Subject: Inverted microscope for our injection benches

Hello,

We run cell-injection services for breeding stations and clinics, and we build the benches that our crews set up and maintain there with hand tools. We need our own inverted microscope with two motorised micromanipulators, one to hold a cell and one to pierce it. We'd take 60 a year.

It works on live cells in 50 mm dishes: phase and relief contrast at 10x, 20x and 40x, and fluorescence with three filter sets matched to a 100 W mercury arc. A camera (adapter thread M24 x 1) must get all, half or none of the light. Our objectives are RMS, 45 mm parfocal; eyepieces have 30 mm sleeves; capillaries are 1 mm.

Each needle carries 0.1 kg. It needs 15 mm of powered travel in three directions, crossed within 20 s, in steps of 0.1 µm or less. It must meet the cell at any angle from 25 to 45 degrees, and draw back 80 mm for a new capillary. Each injector gives 250 µL of oil at 1 bar, readable to 0.1 µL. The stage carries 1 kg and moves 120 x 75 mm. Focus runs from 3 mm below the stage surface to 5 mm above, with 65 mm free above the specimen. Eyepieces tilt from 25 to 40 degrees and suit eyes 55 to 68 mm apart.

Everything stands on benches 2.4 m wide and 1 m deep, mains cords aside, under a shelf at 800 mm. The limit is 60 kg in all, and 45 kg for the heaviest lift by two people. Mains is 230 V, and 400 W must do. Dishes get spilt. IEC 61010-1 applies: no ultraviolet may reach the eyes, and the arc must go out when it is opened for a new bulb.

We aim at a build cost of 15,000 euros. Our maker is a small instrument machine shop. No single piece can carry more than 5,000 euros of tooling, and the shop grinds no glass.

# The design

**Keeping two needles over one cell**

The cell, both needle tips and the focal plane have to meet and stay together. So I first decide what moves. If the stage moved up and down to focus, the cell would leave the needles at every touch of the knob. It would also load the drive badly: a stage of about 5 kg with 1 kg on it is 59 N. I lift the nosepiece instead. With six objectives, its plate and its motor it comes to about 2 kg, or 20 N.

The needles can't ride on the stage either, because then the stage couldn't bring them a different cell. Free-standing columns on the bench would shift against the frame. I hang both manipulators on one steel bar, 8 mm thick, bolted to the pillar's foot and so to the stand. It passes 5 mm above the stage. Two manipulators of about 1.9 kg hang some 100 mm ahead of its support: 37 N x 100 mm / (2 x 20 x 8²/6 mm³) = 9 MPa in the two prongs, where S235 yields at 235. Strength is no issue, but stiffness is, and aluminium of the same thickness would sag three times as far.

**A tenth of a micron from a stepper**

A common 1 mm ball screw gives 1 mm / (400 x 16) = 156 nm a microstep, and it runs back under load. Standard M5 x 0.8 gives 125 nm. M5 x 0.5 with a 0.9 degree motor gives 78 nm; an ordinary 1.8 degree motor would double that to 156. The thread's lead angle is about 1.9 degrees, so it locks itself and needs no brake. At 1 mm/s it turns only twice a second.

Half the motor's 0.06 N m, at 17% efficiency, gives 2π x 0.03 x 0.17 / 0.0005 = 64 N; I rate it at 60. The vertical manipulator axis lifts about 4 N and the focus 20 N. The horizontal axes only overcome friction. The table runs on crossed rollers. The bronze nut is slit, and a set screw spreads it until the backlash is gone. Two flanged bearings, drawn up by a lock nut, hold the screw endwise.

The cost aim settles the rest: one slide serves all six manipulator axes and the focus, seven to an instrument and 420 a year. Base and table are milled 6061. Each slide is tested alone, then set on two dowels and four screws, so a crew can change it whole. There are two limit switches and no encoder.

80 mm of withdrawal on such a screw would be slow and long. I leave it to the hand: a bar slides 100 mm through a clamped guide, and the guide swivels on a graduated pivot.

The stage needs travel more than fineness. It has three milled plates on size 9 profile rails and M5 x 0.8 screws, rated at 45 N. Accelerating 5 kg at 1 m/s² takes 5 N.

**Light from above and from behind**

With 73 mm free above the specimen, a condenser of aperture 0.5 would need a lens 2 x 73 x tan 30° = 84 mm wide. I accept 0.3: a bought 50 mm asphere of f 46.7 with a 28 mm iris, 14 / 46.7 = 0.30. Its turret holds an open place, a phase ring and three relief slits in the lens's focal plane.

For access, the pillar could rise on a column. Lifting the condenser 105 mm that way would bring the lamp to 785 mm, just under the shelf, and call for a counterweight. Tilting the pillar back 30 degrees lifts the condenser as far and moves it 52 mm back, with a highest point of about 719 mm. Two friction hinges hold 12 N m against an estimated 3.5.

The arc's light enters through the rear. A straight arm would put the back of the lamp unit 715 mm behind the optical axis. With the eyepieces reaching about 425 mm forward, that is 1,140 mm on a 1 m bench. So the arm turns right behind the stand. The cube turret has eight stations for the three filter sets. A grooved stop on its hub catches the beam at every angle.

Below the tube lens, three prisms on a slide, 28 mm apart, send all, half or none of the light to the camera. In the viewing head a link turns the mirror half as far as the eyepieces tilt. Each eyepiece swings on a 38 mm arm: 76 mm apart when straight, and 76 x cos 49° = 50 mm when folded.

**What 60 a year allows**

Milled from solid, the stand, with the buttress on its right, would start as a 36 litre block of 98 kg, most of it chips. I sand-cast it in A356 around one core, with 1 degree of draft and 6 mm side walls, and mill only the pads, sole and seats. Nobody can mill the light path's seats deep inside it. They go on a separate milled sole plate, which is aligned on a collimator and enters from below. Its dowels are 325 mm apart, so one sits in a round hole and the other in a slot that takes up ±1 mm.

Moulds for covers would break the tooling limit, so most are sintered in nylon powder, with heat-set inserts where screws are undone. Lamp house and heat sink are sawn from extrusions. Their dies still need quotes below 5,000 euros each, and a minimum run will probably last several years. All glass is bought, as are motors, rails, hinges and power supplies.

The power electronics stay in desk cases: with their estimated 14 kg inside, the stand would weigh 52 kg and break the lifting limit. Two driver boards do live in it, on hatches in the left wall, and they are plugged up outside before the hatch closes. The six slide leads run to two clips on the bar, one for each manipulator, and end in plugs with different keys. The stage's cord is clipped at its junction box.

Assembly runs from the sole plate upward: front, cube turret, focus and nosepiece, fluorescence arm, viewing head, stage, bar and manipulators, pillar, then hatches. The bulb is changed through a screwed door, and its centring knobs keep their setting.

**Against the brief**

- Contrast, camera and interfaces: met as fitted, with six objectives; the image itself is to be tested. Filter sets: three cubes are fitted, but their match to the arc isn't shown. Each exciter must be specified for one of its lines, such as 365, 436 or 546 nm.
- Needle travel, time and payload: met, 20 mm an axis, 15 mm in 15 s, 0.1 kg.
- Step: met as commanded, 78 nm; the true motion is to be tested.
- Needle angle: met, 20 to 50 degrees at the cell. Steeper needles would hit the condenser. At 25 degrees over a dish wall of 9 mm, the capillary must stand out further than its usual 22 mm, or the holder's cap touches the wall.
- Withdrawal: missed as the holders are clamped. The bar slides 100 mm, but part of that lies ahead of the cell: at 29 degrees, with the pivot 133 mm from the cell, the tip draws back about 51 mm on the right and 67 mm on the left. Clamping the holders further back in their bars gives about 80 mm at that angle, and less with steep needles. They must be clamped so, and the pivots must stand at least 133 mm from the cell at every angle from 25 to 45 degrees, and further by as much as a capillary stands out beyond 22 mm; how high the needle brackets must then reach, and whether they clear the condenser, has to be worked out.
- Injector: volume met, π/4 x 3.35² x 38 = 335 µL. A tick is 55 nL, but without a fixed mark nobody could read the ticks to 0.1 µL. So an index bar on the injector base runs beside the knob, over its whole 38 mm stroke, with a line for every turn of 80 x 55 nL = 4.4 µL. Against it, 0.1 µL is 100 / 55 = 1.8 ticks, about 2 mm on the knob's face. The ticks are all alike, so a part of a turn must be counted off tick by tick until every tenth bears a number. Reading is to be tested, as is sealing at 1 bar.
- Stage: met, 135 x 85 mm with 1 kg. With a 40x in focus it may go only 25 mm each way; beyond that the controller lowers the focus. The disc's opening shows the middle 30 mm of a dish.
- Focus: met with the 10x and 20x, 4 mm below to 6.5 mm above. Missed with the 40x: its working distance is 3.4 mm, so it touches the dish's underside when it focuses 3.4 mm above the stage surface. Both 40x objectives need a working distance above 5 mm; if none is sold for this mount, I must ask the buyer whether 3.4 mm will do at 40x. Free height: met, 73 mm.
- Eyepieces: met, 20 to 45 degrees and 50 to 76 mm.
- Bench and shelf: met, about 1.84 m wide, 0.91 m deep and 719 mm high when tilted.
- Mass: met by estimate, 54 kg in all and 38 kg for the equipped stand.
- Power: not yet shown. Fuse limits and fan allow 168 W from the two built supplies; at 85% efficiency, with the arc's 100 W and the stage unit's 60 W, that is about 375 W at 230 V. The efficiency is assumed; 400 W needs at least 268 / 340 = 79%, to be confirmed from the supplies' data.
- Spills: to be tested. The turret hood's top is a gutter 1.4 mm deep. Its four screw wells open into it and would drain a spill down to the turret deck, so a silicone plug shuts each of them. The slides' covers shut in only the motors, without seals. Guides and screws lie open beside the tables, so the focus slide below the dish needs a drip guard.
- Ultraviolet and IEC 61010-1: to be tested. The beam is enclosed up to the turret hood's window. Beyond it an amber shield stands before the eyes, but the sides are open and need screens if ultraviolet is measured there.
- Bulb change: met, the door's switch breaks the lamp's interlock loop. Chimney and cube hatch rely on screws alone; each needs a switch in that loop too, since the arc burns on without them.
- Hand tools: met for slides, boards and bulb; realigning the sole plate is shop work.
- Tooling and cost: not costed. The common slide, printed covers, a casting with a single core and bought optics serve them. A priced parts list and quotes for pattern and dies must come before release.

Some weak spots stay open. Without encoders, lost steps go unnoticed until a limit switch trips; loaded runs must show none, or the slides need encoders. There is no emergency stop; each case's mains switch cuts its drives, and the risk assessment must settle whether that is enough. The nosepiece needs 0.16 N m to leave a station, which is all its drive's rated torque, though the peak is twice that. A softer ball plunger must give it a margin. The mercury lamp's RoHS exemption must be checked at release.

Open points, not yet in the model that follows:
- Release waits for the needles' longer withdrawal.
- It also waits for the 40x, by a new lens or the buyer's answer.
- The injector knobs need a number at every tenth tick, from 0 to 70.
- The focus slide needs a drip guard, the chimney and the cube hatch each a switch in the lamp's interlock loop, and the nosepiece a softer ball plunger.

design.py (build123d, millimetres) builds the pieces and their assembly, and ends with product, the parts list, where each made piece names the folder of its shop programs. Its other words: bodies: what moves as one, the first standing still; joins: how the copies of a body hold; joints: a tree, each at 0 in the pose drawn; stops: copies that meet at the end of a range; loops: pins that close a linkage; couples: gears, screws, belts and cables; followers: pushed along until they touch; cables: drawn only; order: each copy with the way it comes from, and how far; show: about six seconds of the product at work; beside: lies by the product; yearly: how many are made in a year; spec: the ratings, loads, sizes and flows of such a product; drives: what moves each axis; tools: tool points with their payload. Part 1 of 7:

FILE: design.py
"""Inverted microscope with two motorised micromanipulators, its injectors and its desk units."""
import math
from contextlib import contextmanager
from functools import cache

from build123d import *

# The optical axis is the z axis, and the bench top is z = 0. All depths along y

# ---------------------------------------------------------------- standard sizes
PITCH = {2: 0.4, 2.5: 0.45, 3: 0.5, 4: 0.7, 5: 0.8, 6: 1, 8: 1.25}
CLEAR = {2: 2.4, 2.5: 2.9, 3: 3.4, 4: 4.5, 5: 5.5, 6: 6.6}
COUNTERBORE = {2: 4.3, 2.5: 5, 3: 6, 4: 8, 5: 10, 6: 11}
CAP_HEAD = {2: (3.8, 1.5), 2.5: (4.5, 2), 3: (5.5, 2.5), 4: (7, 3), 5: (8.5, 4), 6: (10, 5)}  # ISO 4762: head, key
BUTTON_HEAD = {3: (5.7, 1.65, 2), 4: (7.6, 2.2, 2.5), 5: (9.5, 2.75, 3)}  # ISO 7380: head, height, key
INSERT_L = {3: 4, 4: 6}  # heat-set inserts, in holes of d + 1
BEARINGS = {"F685": (5, 7.24, 7.3, 11, 5), "688": (8, 10.94, 11, 16, 5)}  # bore, inner ring with the balls, outer ring's bore, outside, width
TORQUE_INSERTS = {"Head": (1.5, 12, 16, 6, 12), "Pillar": (6, 16, 22, 8, 18)}  # N m; the housing's diameter and length; the shaft's
HINGE_FLANGE = {"Head": 9.75, "Pillar": 20.5}  # how far a housing is pressed in
DOUBLETS = {"Tube": 200, "Transfer": 250, "Relay": 160}
FOCAL = {**DOUBLETS, "Collector": 60, "Field": 100, "Arm": 60, "Beam": 65, "Cube": 150}
ASPHERES = {"Arc": (25, 25, 9), "Condenser": (50, 46.7, 16)}  # diameter, focal length, thickness
IRISES, IRIS_T = {"Small": (25, 13, 30), "Large": (40, 28, 20)}, 8  # outside, widest opening, the lever's swing to each side
PANEL_NUTS = {7: (10, 2.5, 0.75), 12: (14, 3, 1), 16: (19, 3, 1), 20: (24, 4, 1), 22: (26, 3, 1)}  # key, height, pitch
LENS_D, LENS_T, LENS_SEAT, APERTURE, BEAM_LENS_D = 25, 6, 25.1, 22, 20
BEARING_PRESS, BOND_GAP, PIN_PRESS, KNURL_PRESS, CLINCH_HOLE, LEAD_HOLE = 0.01, 0.02, 0.02, 0.04, 4.2, 18
LEAD_IN, DOWEL_TIGHT, DOWEL_SLIP, DOWEL_L = 0.4, 3 - PIN_PRESS, 3.01, 10
DOWEL_SLOT = (5, 3.05)  # length and width, for the second dowel of a pair
MODULE, BACKLASH, PINION_TEETH, MAGNET_SEAT = 1, 0.1, 20, 3.1
DIMPLE_D, DIMPLE_SLOPE, SWITCH_SUNK = 3, 20, 3
DIMPLE_DEEP = DIMPLE_D / 2 * math.tan(math.radians(DIMPLE_SLOPE))


def grid(us, vs):
    return [(u, v) for u in us for v in vs]


def both(u):
    return (-u, u)


def polar(r, angle, about=(0, 0)):
    return (about[0] + r * math.cos(math.radians(angle)), about[1] + r * math.sin(math.radians(angle)))


def circle(r, count, start=0, about=(0, 0)):
    return [polar(r, start + k * 360 / count, about) for k in range(count)]


def shifted(points, du, dv):
    return [(u + du, v + dv) for u, v in points]


CENTRE = [(0, 0)]
MOTOR_SIDE, MOTOR_L, MOTOR_PILOT, MOTOR_SHAFT, MOTOR_SEAT, MOTOR_WALL = 28, 32, 22, 15, 22.2, 3.5  # NEMA 11
MOTOR_HOLES = grid(both(11.5), both(11.5))
RAIL_H, CARRIAGE_L = 10, 29  # miniature profile rail 9
CARRIAGE_HOLES = grid(both(5), both(7.5))

# Motorised slide: x runs toward the motor, z from the base's underside to the table's top. Its inside
SLIDE_W, SLIDE_T, SLIDE_TRAVEL = 58, 32, 20
SLIDE_TAIL, SLIDE_NECK, SLIDE_FLANGE, SLIDE_END = -35, 34, 58, 94
TABLE_L, SCREW_Z, SCREW_PITCH, SLIDE_FLOOR = 48, 16, 0.5, 7
SCREW_THREAD_END = 25  # two turns inside the first bearing, so that the lock nut can draw the pair up
WAY_L, WAY_Y, WAY_Z, WAY_H, WAY_W = 45, 17.75, 18, 6, 5.5  # crossed-roller guide, rollers of 2
SLIDE_HOLES, SLIDE_PINS, KEY_SLOT = grid(both(20), both(7)), grid(both(20), [0]), (28, 6.4)
TABLE_HOLES, TABLE_PINS, COVER_DROP = [p[::-1] for p in SLIDE_HOLES], [p[::-1] for p in SLIDE_PINS], 0.5
FIXED_WAY_HOLES, MOVING_WAY_HOLES = grid(both(15), both(WAY_Y + 3.25)), grid(both(15), both(WAY_Y - 3.25))
NUT_HOLES, NUT_HALF, NUT_SLIT, NUT_SETTER, PRELOAD_HOLES = grid([0], both(5.5)), 7, (2.4, 5.2), [(5.5, 12)], grid(both(10), [WAY_Z + 2.5])
NUT_BRIDGE = 1.5
SWITCH_Y, SWITCH_EARLY = -13.5, 1.5  # a switch trips this far before its middle, and swings on its screw to be set
BRACKET_HOLES, COVER_HOLE = grid(both(22), [12]), [(46, 22)]
SLIDE_LEAD, SWITCH_LEAD = (-19.5, 22), (-15.8, 9)  # where leads pass the cover's end and the motor bracket
# Manipulator
BAR_Z, BAR_T, BAR_HOLES = 361, 8, grid(both(52), (178, 200))
BAR_Y, CLIP_HOLE, CLIP_REACH = (92, 192), (88, 136), 12  # a well plate passes in front of the bar
MANIPULATOR_X, MANIPULATOR_Y, RISER_BACK, RISER_UP = 190, 72, 15, 52
# Coarse setting: the saddle steps inward on the bar, and the needle bracket rises in its slots. The needle meets the cell at 20 to 50 degrees.
SADDLE_T, SADDLE_PITCH, SADDLE_STEPS, BRACKET_RISE = 5, 16, 3, 24
SADDLE_HOLES, SADDLE_PINS = grid(both(SADDLE_PITCH / 2), [110]), grid(both(14), [BAR_Y[1] + 1.5 - MANIPULATOR_Y])
X_OUT, Z_OUT = 8, {1: 9, -1: -9}
NEEDLE_ANGLE, HOLDER_OUT = {1: 21, -1: 31}, {1: 70, -1: 54}
NEEDLE_RANGE, NEEDLE_BACK, NEEDLE_FORWARD = (20, 90), 10, 90
PIVOT, PIVOT_D, STOP_R = (-67, -44), 10, 10.5  # from the middle of the z table
BRACKET_Y, BRACKET_T, BRACKET_ROW = 17, 6, grid((*both(25), *both(16)), [19])
GUIDE_L, GUIDE_Y, NEEDLE_BAR = 22, 5, (6, 12)  # the bar's thickness and height
GUIDE_HOLES, DRAG_PAD = grid(both(7), (-9.5, 11)), (-6.5, 0)
BAR_HEAD = -GUIDE_L / 2 - NEEDLE_BACK
BAR_STOP = [(GUIDE_L / 2 + NEEDLE_FORWARD + CAP_HEAD[2][0] / 2, 0)]
HOLDER_L, CAPILLARY_OUT = 119, 22
# Stand
STAND_HALF, FRONT, NOSE, REAR, FRAME_Y, POST_Y = 73, -290, -268, 246, 112, (-184, -166)
SOLE, DECK, SHOULDER, STAGE_Z, WALL, PAD, FACE_STOCK, DRAFT = 6, 180, 214, 326, 6, 2.5, 4.5, 1
BUTTRESS = [(0, SOLE - 5), (147, SOLE - 5), (108, STAGE_Z + PAD + 2), (0, STAGE_Z + PAD + 2)]
FOCUS_Y, BEAM_Z, BEAM_D, PORT_Z, RELAY_Z, HEAD_Y, HEAD_Z = 109, 218.5, 25, 156, 45, -228, 279
KNOB = (-180, 64)
SOLE_HOLES, SOLE_FEET = grid(both(61), (-235, -70, 80, 215)), [*grid(both(58), [-255]), (-48, 232), (126, 180)]
BED, SOLE_PINS = SOLE + 8, [(-63, -150), (63, 150)]
HATCHES, HATCH, HATCH_WINDOW, HATCH_HOLES = [(110, 86), (-104, 86)], (126, 100), (106, 86), grid(both(58), both(36))  # in the left wall
STAGE_HOLES = [*grid(both(36), [sum(POST_Y) / 2]), *grid(both(45), [148])]
FOOT_HOLES, DECK_HOLES, HEAD_HOLES = grid(both(52), [226]), grid(both(48), (-104, -14)), grid(both(26), (HEAD_Y - 32, HEAD_Y + 26))
HEAD_SCREW_SEAT = SHOULDER + 8.5  # the M5 x 16 screws stop short of the tap's lead in the blind front holes
FOCUS_HOLES, FRONT_HOLES = grid((7, 16), (265, 310)), grid(both(53), (80, 146))
BOSS_HOLES, REAR_SOCKETS, LAMP_SOCKET = circle(27, 3, 90, KNOB), grid(both(28), [60]), (-28, 100)  # rear sockets: the feed, the attenuator
SIDE_SOCKET, SIDE_KEYS, FRONT_LEAD, DECK_LEADS = (-40, 90), (-250, 140), (30, 45), [(-45, 70), (32, 84)]
BEZEL, SCREEN, BUTTONS = (60, 31, 170), (51, 74, 147), grid((-35.5, -12, 12, 35.5), (41.5, 60))
BEZEL_HOLES = grid(both(55), (36, 165))
# Optics in the base. The tube lens, a transfer lens, the relay lens and a second transfer lens in the head bring the image at full size
# to the eyepieces' field stops, 10 below their shoulders, while the camera port is sharp
FOLD_HALF, FOLD_TOP, FOLD_LEG, TUBE_D, TUBE_IN, RELAY_L, RELAY_SEAT = 21, 30, RELAY_Z - BED, 30, 22, 135, 17
TUBE_FLOOR, TUBE_SCREW = 18, 27  # a tube is focused by 4 inward and 3 outward
FOLD_FEET, FOLD_PINS, FOLD_CAP = grid(both(9), [-24]), grid(both(17), [-24]), grid(both(16), [-23])
PORT_PITCH, PORT_RAIL_L, PORT_X, PORT_RAIL_Z, PORT_SCREW_Z, PORT_END = 28, 95, 30, 152, 118, 80
PORT_FEET, PORT_PINS, PORT_SWITCH, PORT_MAGNET_X = grid([PORT_X + 5], (-40, 60)), grid([PORT_X + 5], (-18, 38)), (0, 136.5), PORT_X - 6.5
FOOT_T, FOOT_UP, FOOT_SPAN, FLAT_NUT_T, FLAT_NUT_SPAN = 6, 10, 21, 8, 9
FLAT_NUT_SLIT, FLAT_NUT_TAB, FLAT_NUT_SETTER, MOTOR_HOOD_HOLES = (4, 4.8), 13, [(0, 7)], grid(both(20), [2.5])
BOARD, BOARD_HOLES, BOARD_UP = (100, 80), grid(both(45), both(35)), 8
BOARD_INLET, BOARD_BUS, BOARD_MOTORS, BOARD_SENSORS = (-42, 14), (-42, -14), grid((-22, 2, 26), [32]), grid((-22, 2, 26), [-32])
BOARD_LAMP = (42, -14)
# Turrets and focus
CUBE_R, CUBE_TEETH, CUBE_MOTOR, DECK_T, WHEEL_UP, WHEEL_T = 58, 160, -58.5, 8, 3.5, 10
CUBE_LENS_Y, BEAM_END, CUBE_HATCH_HOLES = 36, 46, grid(both(28), [-140])
STOP_D, STOP_BORE, STOP_H, STOP_FLOOR, STOP_HOLES = 50, 42, 33, 3, circle(16, 3)
CUBE_HOLES, HOOD_HOLES, HOOD_TOP = [(CUBE_R - 12.5, 12.5), (CUBE_R + 12.5, -12.5)], [(-62, 17), (62, 17), (-62, -133), (72, -122)], 240
GUTTER_Z = HOOD_TOP - 1.4
NOSE_TILT, NOSE_R, NOSE_TEETH, NOSE_MOTOR, PARFOCAL, FOCUS_RANGE = 25, 30, 120, 165, 45, (-5.5, 5)  # sharp from 6.5 above the stage to 4 below
SHOULDER_Z, RMS, SEAT_D, SEAT_DEEP = 312, 20.32, 25, 1.2  # objective thread RMS, 20.32 x 36 TPI
NOSE_CONE = NOSE_R / math.sin(math.radians(NOSE_TILT))  # from where the objectives' axes meet to their shoulders
NOSE_UNDER, NOSE_HOLES, NOSE_SPACER, NOSE_DETENT, CUBE_DETENT = 50, grid((40, 64), [76]), 10, (38, 60), (40, 270)  # detents: radius and angle
FOCUS_X, FOCUS_Z, FOCUS_OUT, FOCUS_PLATE_T = 52, 278, -4.5, 8
FOCUS_STOP = [(FOCUS_OUT + FOCUS_RANGE[1] + TABLE_L / 2 + CAP_HEAD[3][0] / 2, 26.2)]  # a screw's head that ends the focus slide's way down
# Stage, 300 x 240 x 30. Its rails, screws and limit switches
STAGE_TOP, STAGE_X, STAGE_HALF, X_RANGE, Y_RANGE = STAGE_Z + 30, (-188, 112), 120, (-72, 63), (-42.5, 42.5)
MIDDLE_Z, MIDDLE_X, BASE_EDGE = (STAGE_Z + 9.5, STAGE_Z + 19.5), (-104, 112), -68
X_RAIL_L, X_RAIL_Y, X_CARRIAGES, Y_RAIL_L, Y_RAIL_X, Y_CARRIAGES = 270, 100, (-85, 15), 175, 70, (-7, 46)  # each rail is longer than the run of its carriages
Y_RAIL_Z, X_RAIL_Z = STAGE_Z + 5, STAGE_Z + 24.5
X_MOTOR, Y_MOTOR, X_NOTCH = (72, STAGE_Z + 15), (94, STAGE_Z + 4.5), -175
STAGE_FRONT_HOLES = grid(both(92), [STAGE_TOP - 5])
X_SWITCH, Y_SWITCH, STAGE_SWITCH_SUNK = (-92, -81), (-92, -20), 6
WINDOW_HALF, TOP_RELIEF, IDLE_RELIEF = 55.5, STAGE_TOP - 5.5, STAGE_TOP - 3.5  # room for the idle objectives at the top of the focus, over the whole travel
DISC_T, DISC_FLANGE, DISC_RIM, TERMINALS_X = 3, 1.5, (92, 103.6), (-110, -78)
DISC_D, DISC_OPENING, JUNCTION_HOLES, JUNCTION_LEAD = 110, 30, grid((-96, -78), [STAGE_Z + 14.5]), (-STAGE_HALF - 15, 322)
# The y motor's lead crosses to the junction box in a groove of the middle plate, above the stand's post and the objectives
GROOVE_Y, GROOVE_W, GROOVE_FLOOR, GROOVE_MOUTH, JUNCTION_INLET = 4 - STAGE_HALF, 4, MIDDLE_Z[1] - 5, (36, 58), (-65, -STAGE_HALF - 8, 341)
CORD_X, CORD_D, CORD_CLIP_REACH, CORD_CLIP_Y, CORD_SHELF = -94, 6, 9, 6 - STAGE_HALF, 315.5  # a clip on the box's shelf takes the pull of the stage's cord
CORD_CLIP_HOLE = [(CORD_X + CORD_CLIP_REACH, CORD_CLIP_Y)]
# Pillar, lamp and condenser. Hinge, dovetail, rack and the lamp's inside
PILLAR_HALF, PILLAR_Y, PILLAR_Z, HINGE, PILLAR_TILT = 41, (150, 205), (372, 557), (222, 385), 30
ARM_T, ARM_HOLES, LID_HOLES = 10, grid(both(30), (161, 194)), grid(both(37), (446, 534))
LAMP_Z, LAMP_HALF, LAMP_TOP, LAMP_L, FIN_HALF, FIN_PITCH = PILLAR_Z[1] + ARM_T + FOLD_TOP, 46, 680, 60, 57, 7.4
SINK_Z = 571
SINK_HOLES, LAMP_HOLES, LED_HOLES = grid(both(39), (SINK_Z + 7, LAMP_TOP - 7)), grid(both(15), [PILLAR_Z[1] + 5]), grid(both(11), [LAMP_Z])
SHROUD_HOLES = grid((-10, 130), [PILLAR_Z[1] + 5])
DOVETAIL_Y, DOVETAIL_HALF, DOVETAIL_DEEP = 138, 26, 8
SLIDER_Z, SLIDER_Y, CONDENSER_RANGE, CONDENSER_SHAFT = (462, 514), 112, (-22, 43), (129.5, 491)
GUIDE_HOLES_Z = (SLIDER_Z[0] + CONDENSER_RANGE[0] - CAP_HEAD[4][0] / 2, 490, 546)  # a head at the lowest stops the slider
CARRIER_Z, CARRIER_HOLES, CARRIER_FACE_SCREW, CENTRING_PLAY = (474, 503), grid(both(17), (479, 498)), [(7, 489)], 2
RING_NECK, RING_FLANGE, RING_LEDGE, RING_TOP, RING_HOLES = 42, 56, 480, 493, circle(17, 3, 90)
RING_KEY, RING_KEY_SLOT = (0, -26), (11, 3.05, 6)
CENTRING_Z, CENTRING_ANGLE = 487, 28
SNOUT_TOP = CARRIER_Z[0] - 0.15  # the body hangs clear of the carrier, so that the ring's screws never clamp the ledge
PLUNGER_IN = 1.5  # pressed in so far, the plunger gives 24 N, and the condenser centres by 1.1 each way
APERTURE_Z, FIELD_Z, FIELD_HOLES = 461, PILLAR_Z[1] - 6, grid(both(30), [0])
DRUM_AXIS, DRUM_R, DRUM_Z, DRUM_CEILING, RING_R = (0, 36), 69, (425, 461), 443, 36
KNOBS_AT_WORK = -223  # degrees that rack the condenser up by 39
CONDENSER_LENS_Z, STOP_Z = 393, 456  # the lens's flat face, and its front focal plane, where the contrast stops lie
# A stop's cell stands in a pocket of the disc, between two screws and a spring; it centres by 1.2 each way. Depths are from the disc's top.
CELL_D, CELL_FOOT, CELL_PLAY, CELL_DEEP, CELL_SCREW_DEEP, CELL_ANGLE, STOP_GLASS = 29, 32, 1.25, 8, 4.5, 65, (26, 2)
CELL_CONE, CELL_STATIONS, CELL_SPRING = (1, 6), (162, 234, 306, 18), (3, 0.4, 9.5, 13)  # spring: outside, wire, fitted and free length
DRUM_WINDOW = (22, 70)  # y; in either side, behind the front flanks
DRUM_GAP = 60  # where the disc stands out at the back; its edges are blunt
DRUM_HOLES = [*grid(both(60.5), [14]), *grid(both(31), [-42]), *grid(both(49), [78])]
CONDENSER_NOSE_HOLES, CONDENSER_NOSE_D = circle(30.5, 3, 30), 54
GIB_X, GIB = 17, (49, 8, 2)
GIB_HOLES, LOCK_HOLE, DETENT_R, DETENT_ANGLE = grid(both(GIB_X), [SLIDER_Z[0] + 6]), [(GIB_X, SLIDER_Z[1] - 5.5)], 13.5, 18
RACK_Z, RACK_HOLES = (448, 555.4), [(0, 454), (0, 550)]
# Viewing head. Pivots, stops and mirrors
VIEW_ANGLE, VIEW_RANGE, HEAD_HALF, CHEEK_T = 40, (20, 45), 38, 10
# The mirror's pin in the drum and a rod in the cheeks lie on one circle about the tilt axis, so the mirror turns half as far as the drum.
LINK_R, LINK_APART, LINK_D, MIRROR_TILT = 22, 60, 5, 45 + VIEW_ANGLE / 2
MIRROR_PIN, ROD_ANGLE = polar(LINK_R, MIRROR_TILT - 90), MIRROR_TILT - 90 - LINK_APART  # y and z in the drum, as drawn
HEAD_ROD = polar(LINK_R, ROD_ANGLE + 90 - VIEW_ANGLE, (HEAD_Y, HEAD_Z))
NECK, KNUCKLE, BODY_END, EYE_ARM, EYE_SWING, SWING_RANGE = 66, 29, 140, 38, 21, (0, 49)
BARREL_D, HUB_D, SLEEVE_L, LOWER_JOURNAL, UPPER_JOURNAL = 49, 36, 16, (28, 20), (16, 16)  # journals: diameter and length
RHOMB_D, RHOMB_CLEAR, RHOMB_Z = 24, 21, (NECK + KNUCKLE / 2, NECK + 1.5 * KNUCKLE)
NECK_HALF, BRIDGE_HOLES, BRIDGE_PINS = 22, grid(both(8), [NECK - 8]), grid(both(8), [NECK - 19])
SWING_PIN = (30, 24)  # radius, and angle ahead of the arm
BARREL_FLAT = 17.5  # from the swing axis; lets each barrel pass the other shell's arm at the narrowest spacing
CHEEK_HOLES, CHEEK_COVER_HOLES, SHIELD_HOLES = grid((HEAD_Y - 12, HEAD_Y + 12), [230]), [(HEAD_Y + 24, 258)], grid(both(HEAD_HALF + 0.05 + CHEEK_T / 2), (286, 306))
HEAD_FRONT, HEAD_SEAM, SEAM_DEEP = -274, 254, 0.8
SHIELD_Y, HEAD_FLOOR, CHEEK_TOP, HEAD_DRUM_D, HEAD_HOOD_HOLES = -192, 244, 314, 64, grid(both(17), [-197.5])
SHIELD_HALF, SHIELD_Z = 67, (278, 423)
SHIELD_LOW_HALF, SHIELD_STEP = 64, (STAGE_TOP - 6, STAGE_TOP)  # narrower beside the stage, whose y motor runs past it
# Fluorescence arm. Filter wheel, lenses and arc lamp
ARM_Y, ARM_SIDE, ARM_WALL, ARM_X, POST_X = 279, 50, 5, (-25, 208), 192
ATTENUATOR_X, ATTENUATOR_T, FILTER_R, FILTER_TEETH = 235, 25.5, 26, 90
ATTENUATOR_HOLES, COLLAR_HOLES = [*grid([-22], both(42)), *grid([94], both(42))], circle(24, 2, 120) + [polar(24, 240)]
HOUSE_X, HOUSE_Z, HOUSE_WALL, HOUSE_MOUTH, ARC_X = (303, 421), (158, 293), 5, 31.5, 362
HOUSE_HOLES = [(311, 250), (311, 325), (413, 325), (413, 238)]
LAMP_RING, ARM_IRISES, IRIS_BLOCK_X, IRIS_BLOCK_HOLES = circle(27, 3, 90), {"field": (142, -23), "aperture": (176, -6)}, (108, 180), grid((126, 160), [0])  # irises: x, and the lever's angle
ARM_SEAT, ARM_SEAT_L, ARM_SEAT_HOLES, ARM_LENS_X, BEAM_SEAT = 42, 26, (7, 19), 119, 42
IRIS_PLAY, IRIS_SCREW_Y = 1, -6  # three screws centre each iris: one from behind, one from above and one from below
LAMP_SHELF, LAMP_SPRING, CARRIER_T, CARRIER_BACK, HOUSE_FRONT, HOUSE_BACK = 174, (8.5, 0.8, 10, 16), 3, 316, 209, 333  # spring: outside, wire, fitted and free length
HOUSE_GLAND, HOUSE_STUD, SOCKET_GROOVE, SOCKET_SCREWS, SOCKET_PIN_R = (331, 170), (360, 174), 36, (120, 240), 27
HOUSE_SCREWS, CELL_HOLES = [(348, 171), (389, 171), (388, 262), (357, 274)], (135, 180, 195)  # angles round the mirror cell
HOUSE_WINDOW, WINDOW_R, DOOR_OVERLAP, DOOR_HOLES, DOOR_PIN = ((334, 390), (191, 280)), 6, (15, 8), grid((326, 398), [235]), (385.7, 163)
INTERLOCK, INTERLOCK_SIZE, INTERLOCK_HOLES, INTERLOCK_PLUNGER = (392, 314), (27.8, 15.9, 10.3), [(-11.1, 5.15), (11.1, -5.15)], (-6.3, 9)  # V3 microswitch; plunger as pressed
BULB_Z, BULB_CAPS, SOCKET_TOP, BULB_SCREW_Z, LAMP_CAP_Z = (182, 260), (7.5, 9), 200, 196, (250, 263)
SNOUT_D, RETAINER_D, RETAINER_PITCH, RETAINER_T, LENS_WASHER_T = 31, 26, 0.5, 2.5, 1.6
MIRROR_RADIUS, MIRROR_MOUTH, MIRROR_CELL_L, MIRROR_ROOM, MIRROR_FLANGE, MIRROR_PUSH = 60, 34, 23, (42, 16), (39, 13), circle(15, 3, 30)  # room and flange: diameter and end
# Desk units: x and y of their origins on the bench. Their backs and insides
INJECTORS, INJECTOR_Z, INJECTOR_STROKE, INJECTOR_PITCH, PLUNGER_D = [(-293, -236), (295, -232)], 42, 38, 0.5, 3.35  # 4.4 microlitres a turn
SPINDLE_END, TICKS, TICK_R, SLEEVE_SLIT, SLEEVE_SETTER, SLEEVE_BRIDGE = 27, 80, (14.4, 16.2), (4, 4.8), [(0, 6)], -5.5
INDEX_X, INDEX_H, INDEX_HOLES = (-22, -17), 8, grid((20, 35), [INJECTOR_Z - 4])  # the bar that the knob's ticks are read against
JOYSTICKS, JOYSTICK_CASE, JOYSTICK_HOLES = [(-173.5, -230), (180, -205)], (77, 100, 45), grid(both(30), both(41))
FILLER, TOUCH, TOUCH_HOLES, TOUCH_LEAD, JOYSTICK_LEAD = (243, 20), (-502, -158), grid(both(86), (22, 100)), (-70, 30), (0, 22)
MOTION_CASE, MOTION_SIZE = (-816, -180), (366, 290, 121)
CONTROL_BOX, CONTROL_SIZE = (784, 75), (100, 300, 198)
LAMP_SUPPLY, LAMP_SUPPLY_SIZE, STAGE_CONTROLLER, STAGE_CONTROLLER_SIZE = (634.5, 68), (103, 245, 154), (489.5, 55), (93, 280, 142)
CASE_Z, SHEET_T, SHEET_R = 8, 1.5, 1.5
MAINS_PLUG_PLACES = [(-950, 330), (830, 610), (710, 560), (555, 560)]  # motion controller, control box, lamp supply, stage controller

# ---------------------------------------------------------------- features
# A feature runs along "X", "Y" or "Z" from a to b; its places are (y, z), (x, z) or (x, y).
CUT, KEEP = Mode.SUBTRACT, Mode.INTERSECT
UNIT = {"X": Vector(1, 0, 0), "Y": Vector(0, 1, 0), "Z": Vector(0, 0, 1)}


def point(axis, place, w):
    u, v = place
    return {"X": (w, u, v), "Y": (u, w, v), "Z": (u, v, w)}[axis]


def plane(axis, w):
    return {"X": Plane.YZ.offset(w), "Y": Plane.XZ.offset(-w), "Z": Plane.XY.offset(w)}[axis]


def outline(points, on=Plane.XY):
    """A sketch through corners (u, v), or (u, v, radius)."""
    with BuildSketch(on) as sketch:
        turn = sum(a[0] * b[1] - b[0] * a[1] for a, b in zip(points, [*points[1:], points[0]]))
        Polygon(*[p[:2] for p in (points if turn > 0 else points[::-1])], align=None)
        for u, v, radius in [p for p in points if len(p) == 3 and p[2]]:
            fillet(sketch.vertices().sort_by_distance((u, v, 0))[0], radius)
    return sketch.sketch


def rectangle(u0, u1, v0, v1, r=0):
    return [(u0, v0, r), (u1, v0, r), (u1, v1, r), (u0, v1, r)]


def symmetric(half):
    """The corners on the +u side, followed by their mirror images."""
    return [*half, *[(-p[0], *p[1:]) for p in half[::-1]]]


def prism(axis, points, a, b, mode=Mode.ADD):
    extrude(outline(points, plane(axis, a)), b - a, dir=UNIT[axis], mode=mode)


def block(xs, ys, zs, r=0, about="Z", mode=Mode.ADD):
    """A box whose edges along one axis are rounded."""
    along, us, vs = {"X": (xs, ys, zs), "Y": (ys, xs, zs), "Z": (zs, xs, ys)}[about]
    prism(about, rectangle(*sorted(us), *sorted(vs), r), *sorted(along), mode)


def rods(axis, places, d, a, b, mode=Mode.ADD):
    with BuildSketch(plane(axis, min(a, b))) as sketch:
        with Locations(*places):
            Circle(d / 2)
    extrude(sketch.sketch, abs(b - a), dir=UNIT[axis], mode=mode)


def holes(axis, places, d, a, b):
    """Plain holes; one at a thread's major diameter is tapped."""
    rods(axis, places, d, a, b, CUT)


def seats(axis, places, d, mouth, end):
    """Fitting bores, with a lead-in chamfer at the mouth."""
    holes(axis, places, d, mouth, end)
    with Locations(*[Plane(point(axis, p, mouth), z_dir=UNIT[axis] * math.copysign(1, end - mouth)) for p in places]):
        Cone(d / 2 + LEAD_IN, d / 2 - LEAD_IN, 2 * LEAD_IN, align=(Align.CENTER, Align.CENTER, Align.MIN), mode=CUT)


def dimples(r, count, under):
    """Shallow cones in a wheel's underside, one for each station, into which a sprung ball clicks."""
    with Locations(*[(*p, under) for p in circle(r, count)]):
        Cone(DIMPLE_D / 2, 0, DIMPLE_DEEP, align=(Align.CENTER, Align.CENTER, Align.MIN), mode=CUT)


def sunk(axis, places, size, face, seat, end):
    """Counterbored clearance holes for cap screws."""
    holes(axis, places, COUNTERBORE[size], face, seat)
    holes(axis, places, CLEAR[size], seat, end)


def insert_seats(axis, places, size, face, end):
    """For heat-set inserts, with room for the screws' tips."""
    seat = face + math.copysign(INSERT_L[size], end - face)
    holes(axis, places, size + 1, face, seat)
    if seat != end:
        holes(axis, places, CLEAR[size], seat, end)


def slots(axis, places, length, width, angle, a, b, mode=CUT):
    with BuildSketch(plane(axis, min(a, b))) as sketch:
        with Locations(*places):
            SlotOverall(length, width, rotation=angle)
    extrude(sketch.sketch, abs(b - a), dir=UNIT[axis], mode=mode)


def hole_and_slot(pins, top, under):
    """Seats for two dowels that come from above: a reamed hole, and a slot that points at it and takes up the error in their distance."""
    (hole, slot), (length, width) = pins, DOWEL_SLOT
    angle = math.degrees(math.atan2(slot[1] - hole[1], slot[0] - hole[0]))
    seats("Z", [hole], DOWEL_SLIP, top, under)
    slots("Z", [slot], length, width, angle, top, under)
    with BuildSketch(plane("Z", top)) as mouth:
        with Locations(slot):
            SlotOverall(length + 2 * LEAD_IN, width + 2 * LEAD_IN, rotation=angle)
    extrude(mouth.sketch, -2 * LEAD_IN, taper=45, mode=CUT)


def arc_slot(axis, about, r, start, end, width, a, b):
    with BuildSketch(plane(axis, min(a, b))) as sketch:
        SlotArc(Edge.make_three_point_arc(*[polar(r, t, about) for t in (start, (start + end) / 2, end)]), width)
    extrude(sketch.sketch, abs(b - a), dir=UNIT[axis], mode=CUT)


def bore_along(start, way, d, depth):
    with Locations(Plane(start, z_dir=way)):
        Cylinder(d / 2, depth, align=(Align.CENTER, Align.CENTER, Align.MIN), mode=CUT)


def turned(profile, mode=Mode.ADD):
    """Revolves corners (diameter, z) about the z axis."""
    revolve(outline([(d / 2, *rest) for d, *rest in profile], Plane.XZ), Axis.Z, mode=mode)


def gear_rim(count, a, b):
    """A rim with hobbed involute teeth of 20 degrees, the first on +x."""
    pitch, pressure, step = MODULE * count / 2, math.radians(20), 360 / count
    base, root, tip = pitch * math.cos(pressure), pitch - 1.25 * MODULE, pitch + MODULE

    def half(r):
        roll = math.acos(min(base / r, 1))
        return math.degrees((math.pi * MODULE / 2 - BACKLASH) / (2 * pitch) + math.tan(pressure) - pressure - math.tan(roll) + roll)

    edges, radii = [], (max(base, root + 0.35), pitch, tip)
    for k in range(count):
        up, down, following = ([polar(r, (k + n) * step + side * half(r)) for r in radii] for n, side in ((0, -1), (0, 1), (1, -1)))
        floor = [down[0], polar(root, (k + 0.5) * step - 15 / root), polar(root, (k + 0.5) * step + 15 / root), following[0]]
        edges += [Edge.make_three_point_arc(*up), Edge.make_line(up[2], down[2]), Edge.make_three_point_arc(*down[::-1]), *map(Edge.make_line, floor, floor[1:])]
    extrude(Pos(0, 0, a) * Face(Wire(edges), [Wire.make_circle(pitch - 2 * MODULE)]), b - a, dir=UNIT["Z"])


# ---------------------------------------------------------------- the list of pieces
PIECES = {}
AL, SHEET_AL, STEEL, DC01 = "aluminium 6061-T6", "aluminium 5052-H32", "mild steel S235", "steel DC01"
BRASS, BRONZE, STAINLESS, NYLON, FLAME_ABS = "brass C360", "phosphor bronze", "stainless steel 303", "PA12", "ABS V0"
BLACK, WHITE, BLACK_NYLON = "black anodised", "#dcdcda paint", "#262626 plastic"
BLACK_PAINT, SLATE = "#2a2a2a paint", "#49525a paint"


def made(name, material, finish, **more):
    PIECES[name] = {"folder": name.lower().replace(" ", "_"), "material": material, "finish": finish, **more}
    return cache


def bought(name, sold_as, material, finish, grams, **more):
    PIECES[name] = {"bought": sold_as, "material": material, "finish": finish, "grams": grams, **more}
    return cache


def threads(d, axis, places, a, b, male=False, pitch=None):
    return [{"male": male, "d": d, "pitch": pitch or PITCH[d], "from": point(axis, p, a), "to": point(axis, p, b)} for p in places]


# ---------------------------------------------------------------- standard parts
def hexagon_socket(key, top, depth):
    prism("Z", circle(key / math.sqrt(3), 6), top - depth, top, CUT)


@cache
def make_cap_screw(d, length):
    head, key = CAP_HEAD[d]
    with BuildPart() as screw:
        turned([(0, -length), (d, -length), (d, 0), (head, 0), (head, 0.9 * d), (head - 0.2 * d, d), (0, d)])
        hexagon_socket(key, d, 0.55 * d)
    return screw.part


@cache
def make_button_screw(d, length):
    head, high, key = BUTTON_HEAD[d]
    with BuildPart() as screw:
        turned([(0, -length), (d, -length), (d, 0), (head, 0), (head, 0.15 * high), (0.9 * head, 0.4 * high), (0.45 * head, high), (0, high)])
        hexagon_socket(key, high, 0.7 * high)
    return screw.part


@cache
def make_set_screw(d, length):
    with BuildPart() as screw:
        turned([(0, -length), (0.76 * d, -length), (d, 0.12 * d - length), (d, 0), (0, 0)])
        hexagon_socket(d / 2, 0, d / 2)
    return screw.part


@cache
def make_thumb_screw(d, length):
    with BuildPart() as screw:
        turned([(0, -length), (d, -length), (d, 0), (2 * d, 0), (2 * d, d / 2), (3 * d, d / 2), (3 * d, 1.4 * d), (2.7 * d, 1.5 * d), (0, 1.5 * d)])
        holes("Z", circle(1.55 * d, 16), 0.3 * d, d / 2, 1.5 * d)
    return screw.part


@cache
def make_ring(bore, outside, high):
    """Washers, bearing rings, magnets and other plain round parts."""
    with BuildPart() as ring:
        turned([(bore, 0), (outside, 0), (outside, high), (bore, high)])
    return ring.part


@cache
def make_pin(d, length):
    """Dowels and ground shafts, chamfered at both ends."""
    with BuildPart() as pin:
        turned([(0, 0), (d - 0.4, 0), (d, 0.5), (d, length - 0.5), (d - 0.4, length), (0, length)])
    return pin.part


@cache
def make_insert(d):
    with BuildPart() as insert:
        turned([(d, 0), (d + 1, 0), (d + 1, -INSERT_L[d]), (d, -INSERT_L[d])])
    return insert.part


@cache
def make_panel_nut(d):
    key, high, _ = PANEL_NUTS[d]
    with BuildPart() as nut:
        prism("Z", circle(key / math.sqrt(3), 6), 0, high)
        holes("Z", CENTRE, d, 0, high)
    return nut.part


@cache
def make_foot(d, high):
    with BuildPart() as foot:
        turned([(0, 0), (d, 0), (d - 0.8 * high, -high), (0, -high)])
    return foot.part


@cache
def make_flanged_ring():
    *_, bore, outside, wide = BEARINGS["F685"]
    with BuildPart() as ring:
        turned([(bore, 0), (12.5, 0), (12.5, 1), (outside, 1), (outside, wide - 0.4), (outside - 0.4, wide), (bore, wide)])
    return ring.part


@cache
def make_clinch_nut():
    with BuildPart() as nut:
        turned([(3, -0.9), (CLINCH_HOLE, -0.9), (CLINCH_HOLE, 0), (6.3, 0), (6.3, 1.5), (3, 1.5)])
    return nut.part


@cache
def make_nut():
    with BuildPart() as nut:
        prism("Z", circle(7 / math.sqrt(3), 6), 0, 3.2)
        holes("Z", CENTRE, 4, 0, 3.2)
    return nut.part


@cache
def make_torque_housing(kind):
    """Its flange stops the press, and takes a puller."""
    _, d, long, shaft, _ = TORQUE_INSERTS[kind]
    with BuildPart() as housing:
        turned([(shaft + 0.04, 0), (d - 1, 0), (d, 0.5), (d, long), (0, long), (0, long - 2), (shaft + 0.04, long - 2)])
        turned([(d - 1, HINGE_FLANGE[kind]), (d + 3, HINGE_FLANGE[kind]), (d + 3, HINGE_FLANGE[kind] + 1.5), (d - 1, HINGE_FLANGE[kind] + 1.5)])
    return housing.part


@cache
def make_torque_shaft(kind):
    _, _, housed, d, long = TORQUE_INSERTS[kind]
    with BuildPart() as shaft:
        turned([(0, -long), (d - 1, -long), (d, 0.5 - long), (d, housed - 2.04), (0, housed - 2.04)])
    return shaft.part


for kind, (torque, d, long, shaft, out) in TORQUE_INSERTS.items():
    sold_as = f"insert torque hinge {torque} N m, knurled housing {d} x {long} with flange, knurled shaft {shaft} x {out}"
    bought(f"{kind} hinge housing", sold_as, "steel", "zinc steel", round(d * d * long / 220))
    bought(f"{kind} hinge shaft", sold_as, "hardened steel", "steel", round(shaft * shaft * (long + out) / 160))
PIECES["Inner ring 688"] = PIECES["Outer ring 688"] = {"bought": "BEARING 688"}
for name, grams in (("Inner", 0.7), ("Outer", 1.5)):
    bought(f"{name} ring F685", "flanged ball bearing F685ZZ, 5 x 11 x 5, flange 12.5 x 1", "bearing steel", "ground steel", grams)
for size, length in INSERT_L.items():
    PIECES[f"Insert M{size}"] = {"bought": f"INSERT M{size}x{length}"}
for size, (key, high, pitch) in PANEL_NUTS.items():
    bought(f"Panel nut M{size}", f"panel nut M{size} x {pitch}", "brass", "nickel", round((0.866 * key ** 2 - 0.785 * size ** 2) * high * 0.0085, 1), threads=threads(size, "Z", CENTRE, 0, high, pitch=pitch))
bought("Dowel", "hardened dowel pin ISO 8734, 3 x 10", "hardened steel", "ground steel", 0.55)
bought("Stop pin", "hardened dowel pin ISO 8734, 4 x 10", "hardened steel", "ground steel", 1)
bought("Drag pad", "self-adhesive felt pad 7 x 2", "felt", "grey felt", 0.03)
bought("Lead sleeve", "silicone sleeve 2 x 3 x 6", "silicone rubber", "black rubber", 0.03)
bought("Toothed washer", "toothed lock washer DIN 6798, 4.3 x 8", "spring steel", "zinc steel", 0.15)
PIECES["Clinch nut"] = {"bought": "CLINCH M3"}
PIECES["Earth stud"] = {"bought": "STUD M4x12"}
PIECES["Nut M4"] = {"bought": "ISO4032 M4"}
PIECES["Magnet"] = {"bought": "MAGNET 3x2"}
PIECES["Washer M5"] = {"bought": "ISO7089 M5"}
PIECES["Clamp washer"] = {"bought": "mudguard washer 4.3 x 15 x 1", "material": "stainless steel 304", "finish": "steel", "grams": 1.3}
PIECES["Stand foot"] = {"bought": "FOOT 20x3"}
PIECES["Pad"] = {"bought": "FOOT 14x2"}
PIECES["Case foot"] = {"bought": "FOOT 20x8"}
MOTOR = "NEMA stepper motor 11, 28 x 32, high-resolution type of 0.9 degrees a step, D shaft 5 x 15, 0.06 N m, 0.67 A"  # a sixteenth step moves a slide by 78 nm
SCREW_MOTOR = "NEMA stepper motor 11, 28 x 32, 0.06 N m, 0.67 A, with preloaded bearings, its shaft threaded M5 x {}"
SHORT_SCREW, LONG_SCREW = 105, 152


@bought("Stepper", MOTOR, "laminated steel", "black paint", 106, threads=threads(2.5, "Z", MOTOR_HOLES, 0, -3.5))
def make_stepper():
    with BuildPart() as motor:
        block(both(MOTOR_SIDE / 2), both(MOTOR_SIDE / 2), (-MOTOR_L, 0))
        chamfer(motor.edges().filter_by(Axis.Z), 1.5)
        rods("Z", CENTRE, MOTOR_PILOT, 0, 2)
        holes("Z", CENTRE, 5.06, 2, -28)
        holes("Z", CENTRE, 15.2, -6, -24)
        holes("Z", MOTOR_HOLES, 2.5, 0, -3.5)
    return motor.part


@bought("Rotor", MOTOR, "steel", "ground steel", 26)
def make_rotor(length=MOTOR_SHAFT):
    with BuildPart() as rotor:
        turned([(0, -27.5), (5, -27.5), (5, -23.95), (15, -23.95), (15, -6.05), (5, -6.05), (5, length - 0.4), (4.2, length), (0, length)])
        if length == MOTOR_SHAFT:
            block((2, 3), both(3), (3, length), mode=CUT)
    return rotor.part


for kind, length in (("Short", SHORT_SCREW), ("Long", LONG_SCREW)):
    PIECES[f"{kind} screw stepper"] = {**PIECES["Stepper"], "bought": SCREW_MOTOR.format(length)}
    bought(f"{kind} screw rotor", SCREW_MOTOR.format(length), "steel", "ground steel", 24 + length // 7, threads=threads(5, "Z", CENTRE, 4, length, True))


@bought("Hall switch", "Hall limit switch 5 V, 10 x 6 x 4, with three-core lead", "pbt", "black plastic", 0.5)
def make_hall_switch():
    with BuildPart() as switch:
        block(both(5), both(3), (0, 4), 0.8)
        holes("Z", CENTRE, 2.2, 0, 4)
    return switch.part


@bought("Grommet", "cable bush for a hole of 7, gripping 4 to 5", "rubber", "black rubber", 0.2)
def make_grommet():
    with BuildPart() as grommet:
        turned([(5, -4), (7.3, -4), (7.3, 0), (10, 0), (10, 1.5), (5, 1.5)])
    return grommet.part


@bought("Large grommet", "cable bush for a hole of 18, bore 12", "rubber", "black rubber", 1.6)
def make_large_grommet():
    with BuildPart() as grommet:
        turned([(12, -8), (LEAD_HOLE + 0.4, -8), (LEAD_HOLE + 0.4, 0), (22, 0), (22, 1.5), (12, 1.5)])
    return grommet.part


def p_clip(bore, reach, screw):
    eye = [(reach, bore / 2 + 1.3)]
    with BuildPart() as clip:
        block((-5, reach), both(5), (0, 1.2))
        rods("Y", eye, bore + 2.4, -5, 5)
        holes("Y", eye, bore, -5, 5)
        holes("Z", CENTRE, CLEAR[screw], 0, 1.2)
    return clip.part


@bought("Cable clip", "P-clip for a bundle of 8 to 9, hole 4.5", "PA6", "black plastic", 0.8)
def make_cable_clip():
    return p_clip(8.6, CLIP_REACH, 4)


@bought("Cord clip", "P-clip that grips a cord of 6, hole 3.4", "PA6", "black plastic", 0.5)
def make_cord_clip():
    return p_clip(CORD_D, CORD_CLIP_REACH, 3)


@bought("Cord gland", "cable gland M16 x 1.5, nickel-plated brass, with strain relief for cords of 5 to 9", "nickel-plated brass", "nickel", 20, threads=threads(16, "Z", CENTRE, 0, -5, True, 1.5))
def make_cord_gland():
    with BuildPart() as gland:
        turned([(0, -5), (16, -5), (16, 0), (17, 0), (17, 17), (12, 21), (0, 21)])
        for low, top in ((0, 3), (7, 15)):
            prism("Z", circle(20 / math.sqrt(3), 6), low, top)
        holes("Z", CENTRE, 7, -5, 21)
    return gland.part


def optic(edge, middle, d=LENS_D):
    """Flat on z = 0 and spherical on top, with these thicknesses."""
    with BuildPart() as glass:
        with BuildSketch(Plane.XZ):
            with BuildLine():
                Polyline((0, middle), (0, 0), (d / 2, 0), (d / 2, edge))
                TangentArc((0, middle), (d / 2, edge), tangent=(1, 0))
            make_face()
        revolve(axis=Axis.Z)
    return glass.part


def sag(radius, d=LENS_D):
    return radius - math.sqrt(radius ** 2 - (d / 2) ** 2)


def lens_d(kind):
    return BEAM_LENS_D if kind == "Beam" else LENS_D


@cache
def make_lens(kind):
    return optic(LENS_T - sag(FOCAL[kind] / 2, lens_d(kind)), LENS_T, lens_d(kind))


for kind, focal in FOCAL.items():
    bought(f"{kind} lens", f"{'achromatic doublet' if kind in DOUBLETS else 'plano-convex lens, fused silica,'} {lens_d(kind)} mm, f {focal} mm, coated", "glass", "clear", round(lens_d(kind) ** 2 / 90))


@cache
def make_asphere(kind):
    d, _, thick = ASPHERES[kind]
    return optic(2, thick, d)


for kind, (d, focal, thick) in ASPHERES.items():
    bought(f"{kind} lens", f"aspheric condenser lens, {d} mm, f {focal} mm, heat-resistant glass, coated", "glass", "clear", round(d * d * (thick + 2) / 1000))
bought("Diffuser", "ground glass diffuser 25 x 2", "glass", "clear", 2.5)


def lever_fan(swing, half, reach):
    """The room that a lever on +x sweeps."""
    root = polar(half, swing + 90)
    tip = polar(reach, swing, root)
    return [root, tip, (1.5 * reach, 0), (tip[0], -tip[1]), (root[0], -root[1])]


@cache
def make_iris_housing(kind):
    outside, opening, swing = IRISES[kind]
    with BuildPart() as housing:
        turned([(opening, 0), (outside, 0), (outside, IRIS_T), (opening, IRIS_T), (opening, IRIS_T - 1.5), (outside - 3, IRIS_T - 1.5), (outside - 3, 1.5), (opening, 1.5)])
        prism("Z", lever_fan(swing, 1.5, outside), IRIS_T / 2 - 1.7, IRIS_T / 2 + 1.7, CUT)
    return housing.part


@cache
def make_iris_ring(kind):
    """Turns the blades; a thumb screw is its lever."""
    outside, opening, _ = IRISES[kind]
    with BuildPart() as ring:
        turned([(opening, 1.53), (outside - 3.06, 1.53), (outside - 3.06, IRIS_T - 1.53), (opening, IRIS_T - 1.53)])
        holes("X", [(0, IRIS_T / 2)], 3, opening / 2 + 0.5, outside)
    return ring.part


for kind, (outside, opening, _) in IRISES.items():
    sold_as = f"iris diaphragm, opening 1 to {opening}, outside {outside} x {IRIS_T}, steel blades, with a friction brake that holds its setting"
    bought(f"{kind} iris housing", sold_as, "aluminium", BLACK, outside // 6)
    bought(f"{kind} iris ring", sold_as, "aluminium", BLACK, outside // 7, threads=threads(3, "X", [(0, IRIS_T / 2)], outside / 2 - 1.6, opening / 2 + 0.5))

ROD_MIRROR_D, ROD_MIRROR_BELOW = 20, 12

@bought("Rod mirror", "rod mirror 20 mm, 45 degrees, aluminised", "glass", "chrome", 9)
def make_rod_mirror():
    """The beam meets it at the origin, and leaves along +x or +z."""
    with BuildPart() as rod:
        rods("Z", CENTRE, ROD_MIRROR_D, -ROD_MIRROR_BELOW, 11)
        prism("Y", [(-12, 12), (12, -12), (12, 12)], -12, 12, CUT)
    return rod.part


def rail_holes(length):
    gaps = (length - 10) // 20
    return [(20 * k - 10 * gaps, 0) for k in range(gaps + 1)]


def rail_screws(length, carriages=(0,)):
    """The holes that the carriages leave free; on a long rail every other one."""
    return [p for p in rail_holes(length) if (length < 200 or abs(p[0]) % 40 == 10) and all(abs(p[0] - x) > CARRIAGE_L / 2 + 3 for x in carriages)]


def rail_section(play):
    return symmetric([(4.5 + play, -play), (4.5 + play, 2.9), (3.7 + play, 3.8), (3.7 + play, 4.4), (4.5 + play, 5.2), (4.5 + play, 6.5 + play)])


@cache
def make_rail(length):
    with BuildPart() as rail:
        prism("X", rail_section(0), -length / 2, length / 2)
        sunk("Z", rail_holes(length), 3, 6.5, 3, 0)
    return rail.part


@cache
def make_carriage():
    with BuildPart() as carriage:
        block(both(9.5), both(10), (2, RAIL_H))
        block(both(CARRIAGE_L / 2), both(9.7), (2, 9.6))
        prism("X", rail_section(0.03), -CARRIAGE_L, CARRIAGE_L, CUT)
        holes("Z", CARRIAGE_HOLES, 3, RAIL_H, RAIL_H - 3.2)
    return carriage.part


def rail_unit(name, length):
    sold_as = f"profile rail and carriage miniature 9, standard, {length} long, 1.86 kN"
    bought(f"{name} rail", sold_as, "bearing steel", "ground steel", round(0.38 * length))
    bought(f"{name} carriage", sold_as, "bearing steel", "ground steel", 16, threads=threads(3, "Z", CARRIAGE_HOLES, RAIL_H, RAIL_H - 3.2))


# ---------------------------------------------------------------- motorised slide
def switch_places(focus=False):
    return grid((-SLIDE_TRAVEL / 2 - SWITCH_EARLY, (FOCUS_OUT + FOCUS_RANGE[1] if focus else SLIDE_TRAVEL / 2) + SWITCH_EARLY), [SWITCH_Y])


@made("Slide base", AL, BLACK)
def make_slide_base():
    top, tail = WAY_Z + WAY_H, -WAY_L / 2 - SLIDE_TRAVEL / 2  # the moving guides stop against the tail wall
    with BuildPart() as base:
        block((SLIDE_TAIL, SLIDE_NECK), both(SLIDE_W / 2), (0, top))
        for half, floor in ((WAY_Y + 0.25 + WAY_W, WAY_Z), (WAY_Y + 0.25, SLIDE_FLOOR)):
            prism("Z", [(tail, -half, 3.5), (40, -half), (40, half), (tail, half, 3.5)], floor, top, CUT)
        block((25, SLIDE_NECK), both(8.5), (SLIDE_FLOOR, top - 0.5))  # the bearings' flanges lie on its two faces
        seats("X", [(0, SCREW_Z)], BEARINGS["F685"][3] - BEARING_PRESS, SLIDE_NECK, 25)
        holes("Y", PRELOAD_HOLES, 3, SLIDE_W / 2, WAY_Y + 0.25 + WAY_W)  # set screws preload the rollers
        holes("Z", FOCUS_STOP, 3, top, top - 8)
        holes("X", NUT_SETTER, CLEAR[3], SLIDE_TAIL, tail)  # the key reaches the nut's set screw through it
        seats("Z", SLIDE_PINS, DOWEL_TIGHT, 0, SLIDE_FLOOR)
        sunk("Z", SLIDE_HOLES, 3, SLIDE_FLOOR, 3.5, 0)
        holes("Z", FIXED_WAY_HOLES, 2, WAY_Z, WAY_Z - 6)
        holes("Z", switch_places() + switch_places(True)[1:], 2, SLIDE_FLOOR, 1.5)
        holes("X", BRACKET_HOLES, 3, SLIDE_NECK, SLIDE_NECK - 8.5)
    return base.part


@made("Slide table", AL, BLACK)
def make_slide_table():
    under = WAY_Z + WAY_H
    with BuildPart() as table:
        block(both(TABLE_L / 2), both(SLIDE_W / 2), (under + 0.5, SLIDE_T))
        block(both(WAY_L / 2), both(WAY_Y - 0.25), (under, under + 0.5))
        sunk("Z", MOVING_WAY_HOLES + NUT_HOLES, 3, SLIDE_T, SLIDE_T - 3.5, under)
        slots("Z", SLIDE_HOLES, *KEY_SLOT, 0, under, SLIDE_T)  # the screws that hold the whole slide go in through these
        holes("Z", TABLE_HOLES, 3, SLIDE_T, under)
        seats("Z", TABLE_PINS, DOWEL_SLIP, SLIDE_T, under)
    return table.part


WAY = "crossed roller guide 2 x 45, pair of rails with caged rollers"


@bought("Fixed way", WAY, "bearing steel", "ground steel", 11)
def make_fixed_way():
    """With its row of rollers. The rollers' centre line is the x axis."""
    with BuildPart() as way:
        prism("X", [(0.25, -3), (0.25 + WAY_W, -3), (0.25 + WAY_W, 3), (0.25, 3), (0.25, 1.65), (-1.4, 0), (0.25, -1.65)], -WAY_L / 2, WAY_L / 2)
        sunk("Z", grid(both(15), [3.25]), 2, 3, 0.9, -3)
    return way.part


@bought("Moving way", WAY, "bearing steel", "ground steel", 10, threads=threads(3, "Z", grid(both(15), [-3.25]), 3, -3))
def make_moving_way():
    with BuildPart() as way:
        prism("X", [(-0.25, -3), (-0.25, -1.18), (-1.43, 0), (-0.25, 1.18), (-0.25, 3), (-0.25 - WAY_W, 3), (-0.25 - WAY_W, -3)], -WAY_L / 2, WAY_L / 2)
        holes("Z", grid(both(15), [-3.25]), 3, 3, -3)
    return way.part


@made("Lead screw", STAINLESS, "steel", threads=threads(5, "Z", CENTRE, -17, SCREW_THREAD_END, True, SCREW_PITCH))
def make_lead_screw():
    with BuildPart() as screw:
        turned([(0, -17), (4.2, -17), (5, -16.6), (5, SLIDE_NECK + 1), (6.8, SLIDE_NECK + 1), (6.8, 36), (5, 36), (5, 42.1), (4.2, 42.5), (0, 42.5)])
    return screw.part


@made("Drive nut", BRONZE, "bronze", threads=threads(5, "X", [(0, SCREW_Z)], -NUT_HALF, NUT_HALF, pitch=SCREW_PITCH))
def make_drive_nut():
    """A set screw spreads its slit until the thread has no backlash."""
    top = WAY_Z + WAY_H
    with BuildPart() as nut:
        block(both(NUT_HALF), both(9), (9, top))
        block(NUT_SLIT, both(9), (9, top - NUT_BRIDGE), mode=CUT)
        holes("X", [(0, SCREW_Z)], 5, -NUT_HALF, NUT_HALF)
        holes("X", NUT_SETTER, 3, -NUT_HALF, NUT_SLIT[0])
        holes("Z", NUT_HOLES, 3, top, top - 7.5)
        holes("Y", [(0, 12)], MAGNET_SEAT, -9, -7)
    return nut.part


@bought("Lock nut", "bearing lock nut M5 x 0.5, with a nylon locking patch", "steel", "blackened steel", 1.3, threads=threads(5, "Z", CENTRE, 0, 5, pitch=SCREW_PITCH))
def make_lock_nut():
    with BuildPart() as nut:
        prism("Z", circle(4.6, 6), 0, 3.5)
        rods("Z", CENTRE, 6.8, 3.5, 5)
        holes("Z", CENTRE, 5, 0, 5)
    return nut.part


@bought("Coupling", "slit beam coupling 13 x 16, bores 5, with two set screws", "aluminium", "aluminium", 4, threads=threads(3, "X", grid([0], (3, 13)), 2.5, 6.5))
def make_coupling():
    with BuildPart() as coupling:
        turned([(5, 0), (13, 0), (13, 6), (11, 6), (11, 6.6), (13, 6.6), (13, 9.4), (11, 9.4), (11, 10), (13, 10), (13, 16), (5, 16)])
        holes("X", grid([0], (3, 13)), 3, 0, 7)
    return coupling.part


@made("Motor bracket", AL, BLACK)
def make_motor_bracket():
    wall = SLIDE_FLANGE - MOTOR_WALL
    with BuildPart() as bracket:
        prism("Z", [(SLIDE_NECK, 17.5), (SLIDE_NECK, 27.2), (SLIDE_FLANGE, 27.2), (SLIDE_FLANGE, -27.2), (SLIDE_NECK, -27.2), (SLIDE_NECK, -17.5), (wall, -17.5, 3.5), (wall, 17.5, 3.5)], 2, 30)
        holes("X", [(0, SCREW_Z)], MOTOR_SEAT, SLIDE_FLANGE, wall)
        holes("X", shifted(MOTOR_HOLES, 0, SCREW_Z), CLEAR[2.5], SLIDE_FLANGE, wall)
        holes("X", BRACKET_HOLES, CLEAR[3], SLIDE_FLANGE, SLIDE_NECK)
        holes("X", [SWITCH_LEAD], CLEAR[2.5], SLIDE_FLANGE, SLIDE_NECK)
        for side in both(1):
            holes("Y", COVER_HOLE, 3, side * 27.2, side * 17.5)
    return bracket.part


@made("Motor cover", NYLON, BLACK_NYLON)
def make_motor_cover():
    """Stays below the faces that the slide is mounted by, so that what its table carries runs clear of it."""
    with BuildPart() as cover:
        block((SLIDE_NECK + 0.2, SLIDE_END), both(SLIDE_W / 2), (COVER_DROP, SLIDE_T - COVER_DROP), 1.2, "X")
        chamfer(cover.faces().sort_by(Axis.X)[-1].edges(), 0.6)
        block((SLIDE_NECK, SLIDE_END - 2), both(27.3), (1.8, SLIDE_T - 1.8), mode=CUT)
        holes("Y", COVER_HOLE, CLEAR[3], -SLIDE_W, SLIDE_W)
        holes("X", [SLIDE_LEAD], 7, SLIDE_END, SLIDE_END - 2)
    return cover.part


# ---------------------------------------------------------------- manipulator
@made("Adapter bar", STEEL, BLACK_PAINT)
def make_adapter_bar():
    """Holds both manipulators behind the specimen; its fork is bolted to the pillar's foot."""
    (front, back), top = BAR_Y, BAR_Z + BAR_T
    row = [MANIPULATOR_X + SADDLE_PITCH * (0.5 - k) for k in range(SADDLE_STEPS + 2)]
    with BuildPart() as bar:
        prism("Z", symmetric([(208, front, 3), (208, back, 3), (123, back, 3), (112, 150, 6), (62, 150, 6), (62, 210, 3), (42, 210, 3), (42, 164, 4)]), BAR_Z, top)
        holes("Z", BAR_HOLES, CLEAR[6], BAR_Z, top)
        for side in both(1):
            block((side * 136, side * 194), (front + 22, back - 22), (BAR_Z, top), 8, mode=CUT)
            holes("Z", [(side * x, MANIPULATOR_Y + SADDLE_HOLES[0][1]) for x in row], 5, BAR_Z, top)
            holes("Z", [(side * CLIP_HOLE[0], CLIP_HOLE[1])], 4, BAR_Z, top)
    return bar.part


@made("Saddle", STEEL, BLACK_PAINT)
def make_saddle():
    """Carries a whole manipulator. Two pins square it on the bar's back edge, and its two screws lie open behind the y slide."""
    with BuildPart() as saddle:
        block(both(SLIDE_W / 2), (-30, SADDLE_PINS[0][1] + 6), (0, SADDLE_T), 3)
        holes("Z", TABLE_HOLES, 3, 0, SADDLE_T)
        holes("Z", SADDLE_HOLES, CLEAR[5], 0, SADDLE_T)
        hole_and_slot(TABLE_PINS, SADDLE_T, 0)
        seats("Z", SADDLE_PINS, DOWEL_TIGHT, SADDLE_T, 0)
    return saddle.part


@made("Riser", AL, BLACK)
def make_riser():
    """Stands on the y table and carries the x slide on edge."""
    back, top = RISER_BACK + 10, RISER_UP + 20
    with BuildPart() as riser:
        block(both(26), (-23, back), (0, 8))
        block(both(26), (RISER_BACK, back), (8, top))
        sunk("Z", SLIDE_HOLES, 3, 8, 4.5, 0)
        seats("Z", SLIDE_PINS, DOWEL_TIGHT, 0, 8)
        holes("Y", shifted(SLIDE_HOLES, 0, RISER_UP), 3, RISER_BACK, back)
        seats("Y", shifted(SLIDE_PINS, 0, RISER_UP), DOWEL_SLIP, RISER_BACK, back)
    return riser.part
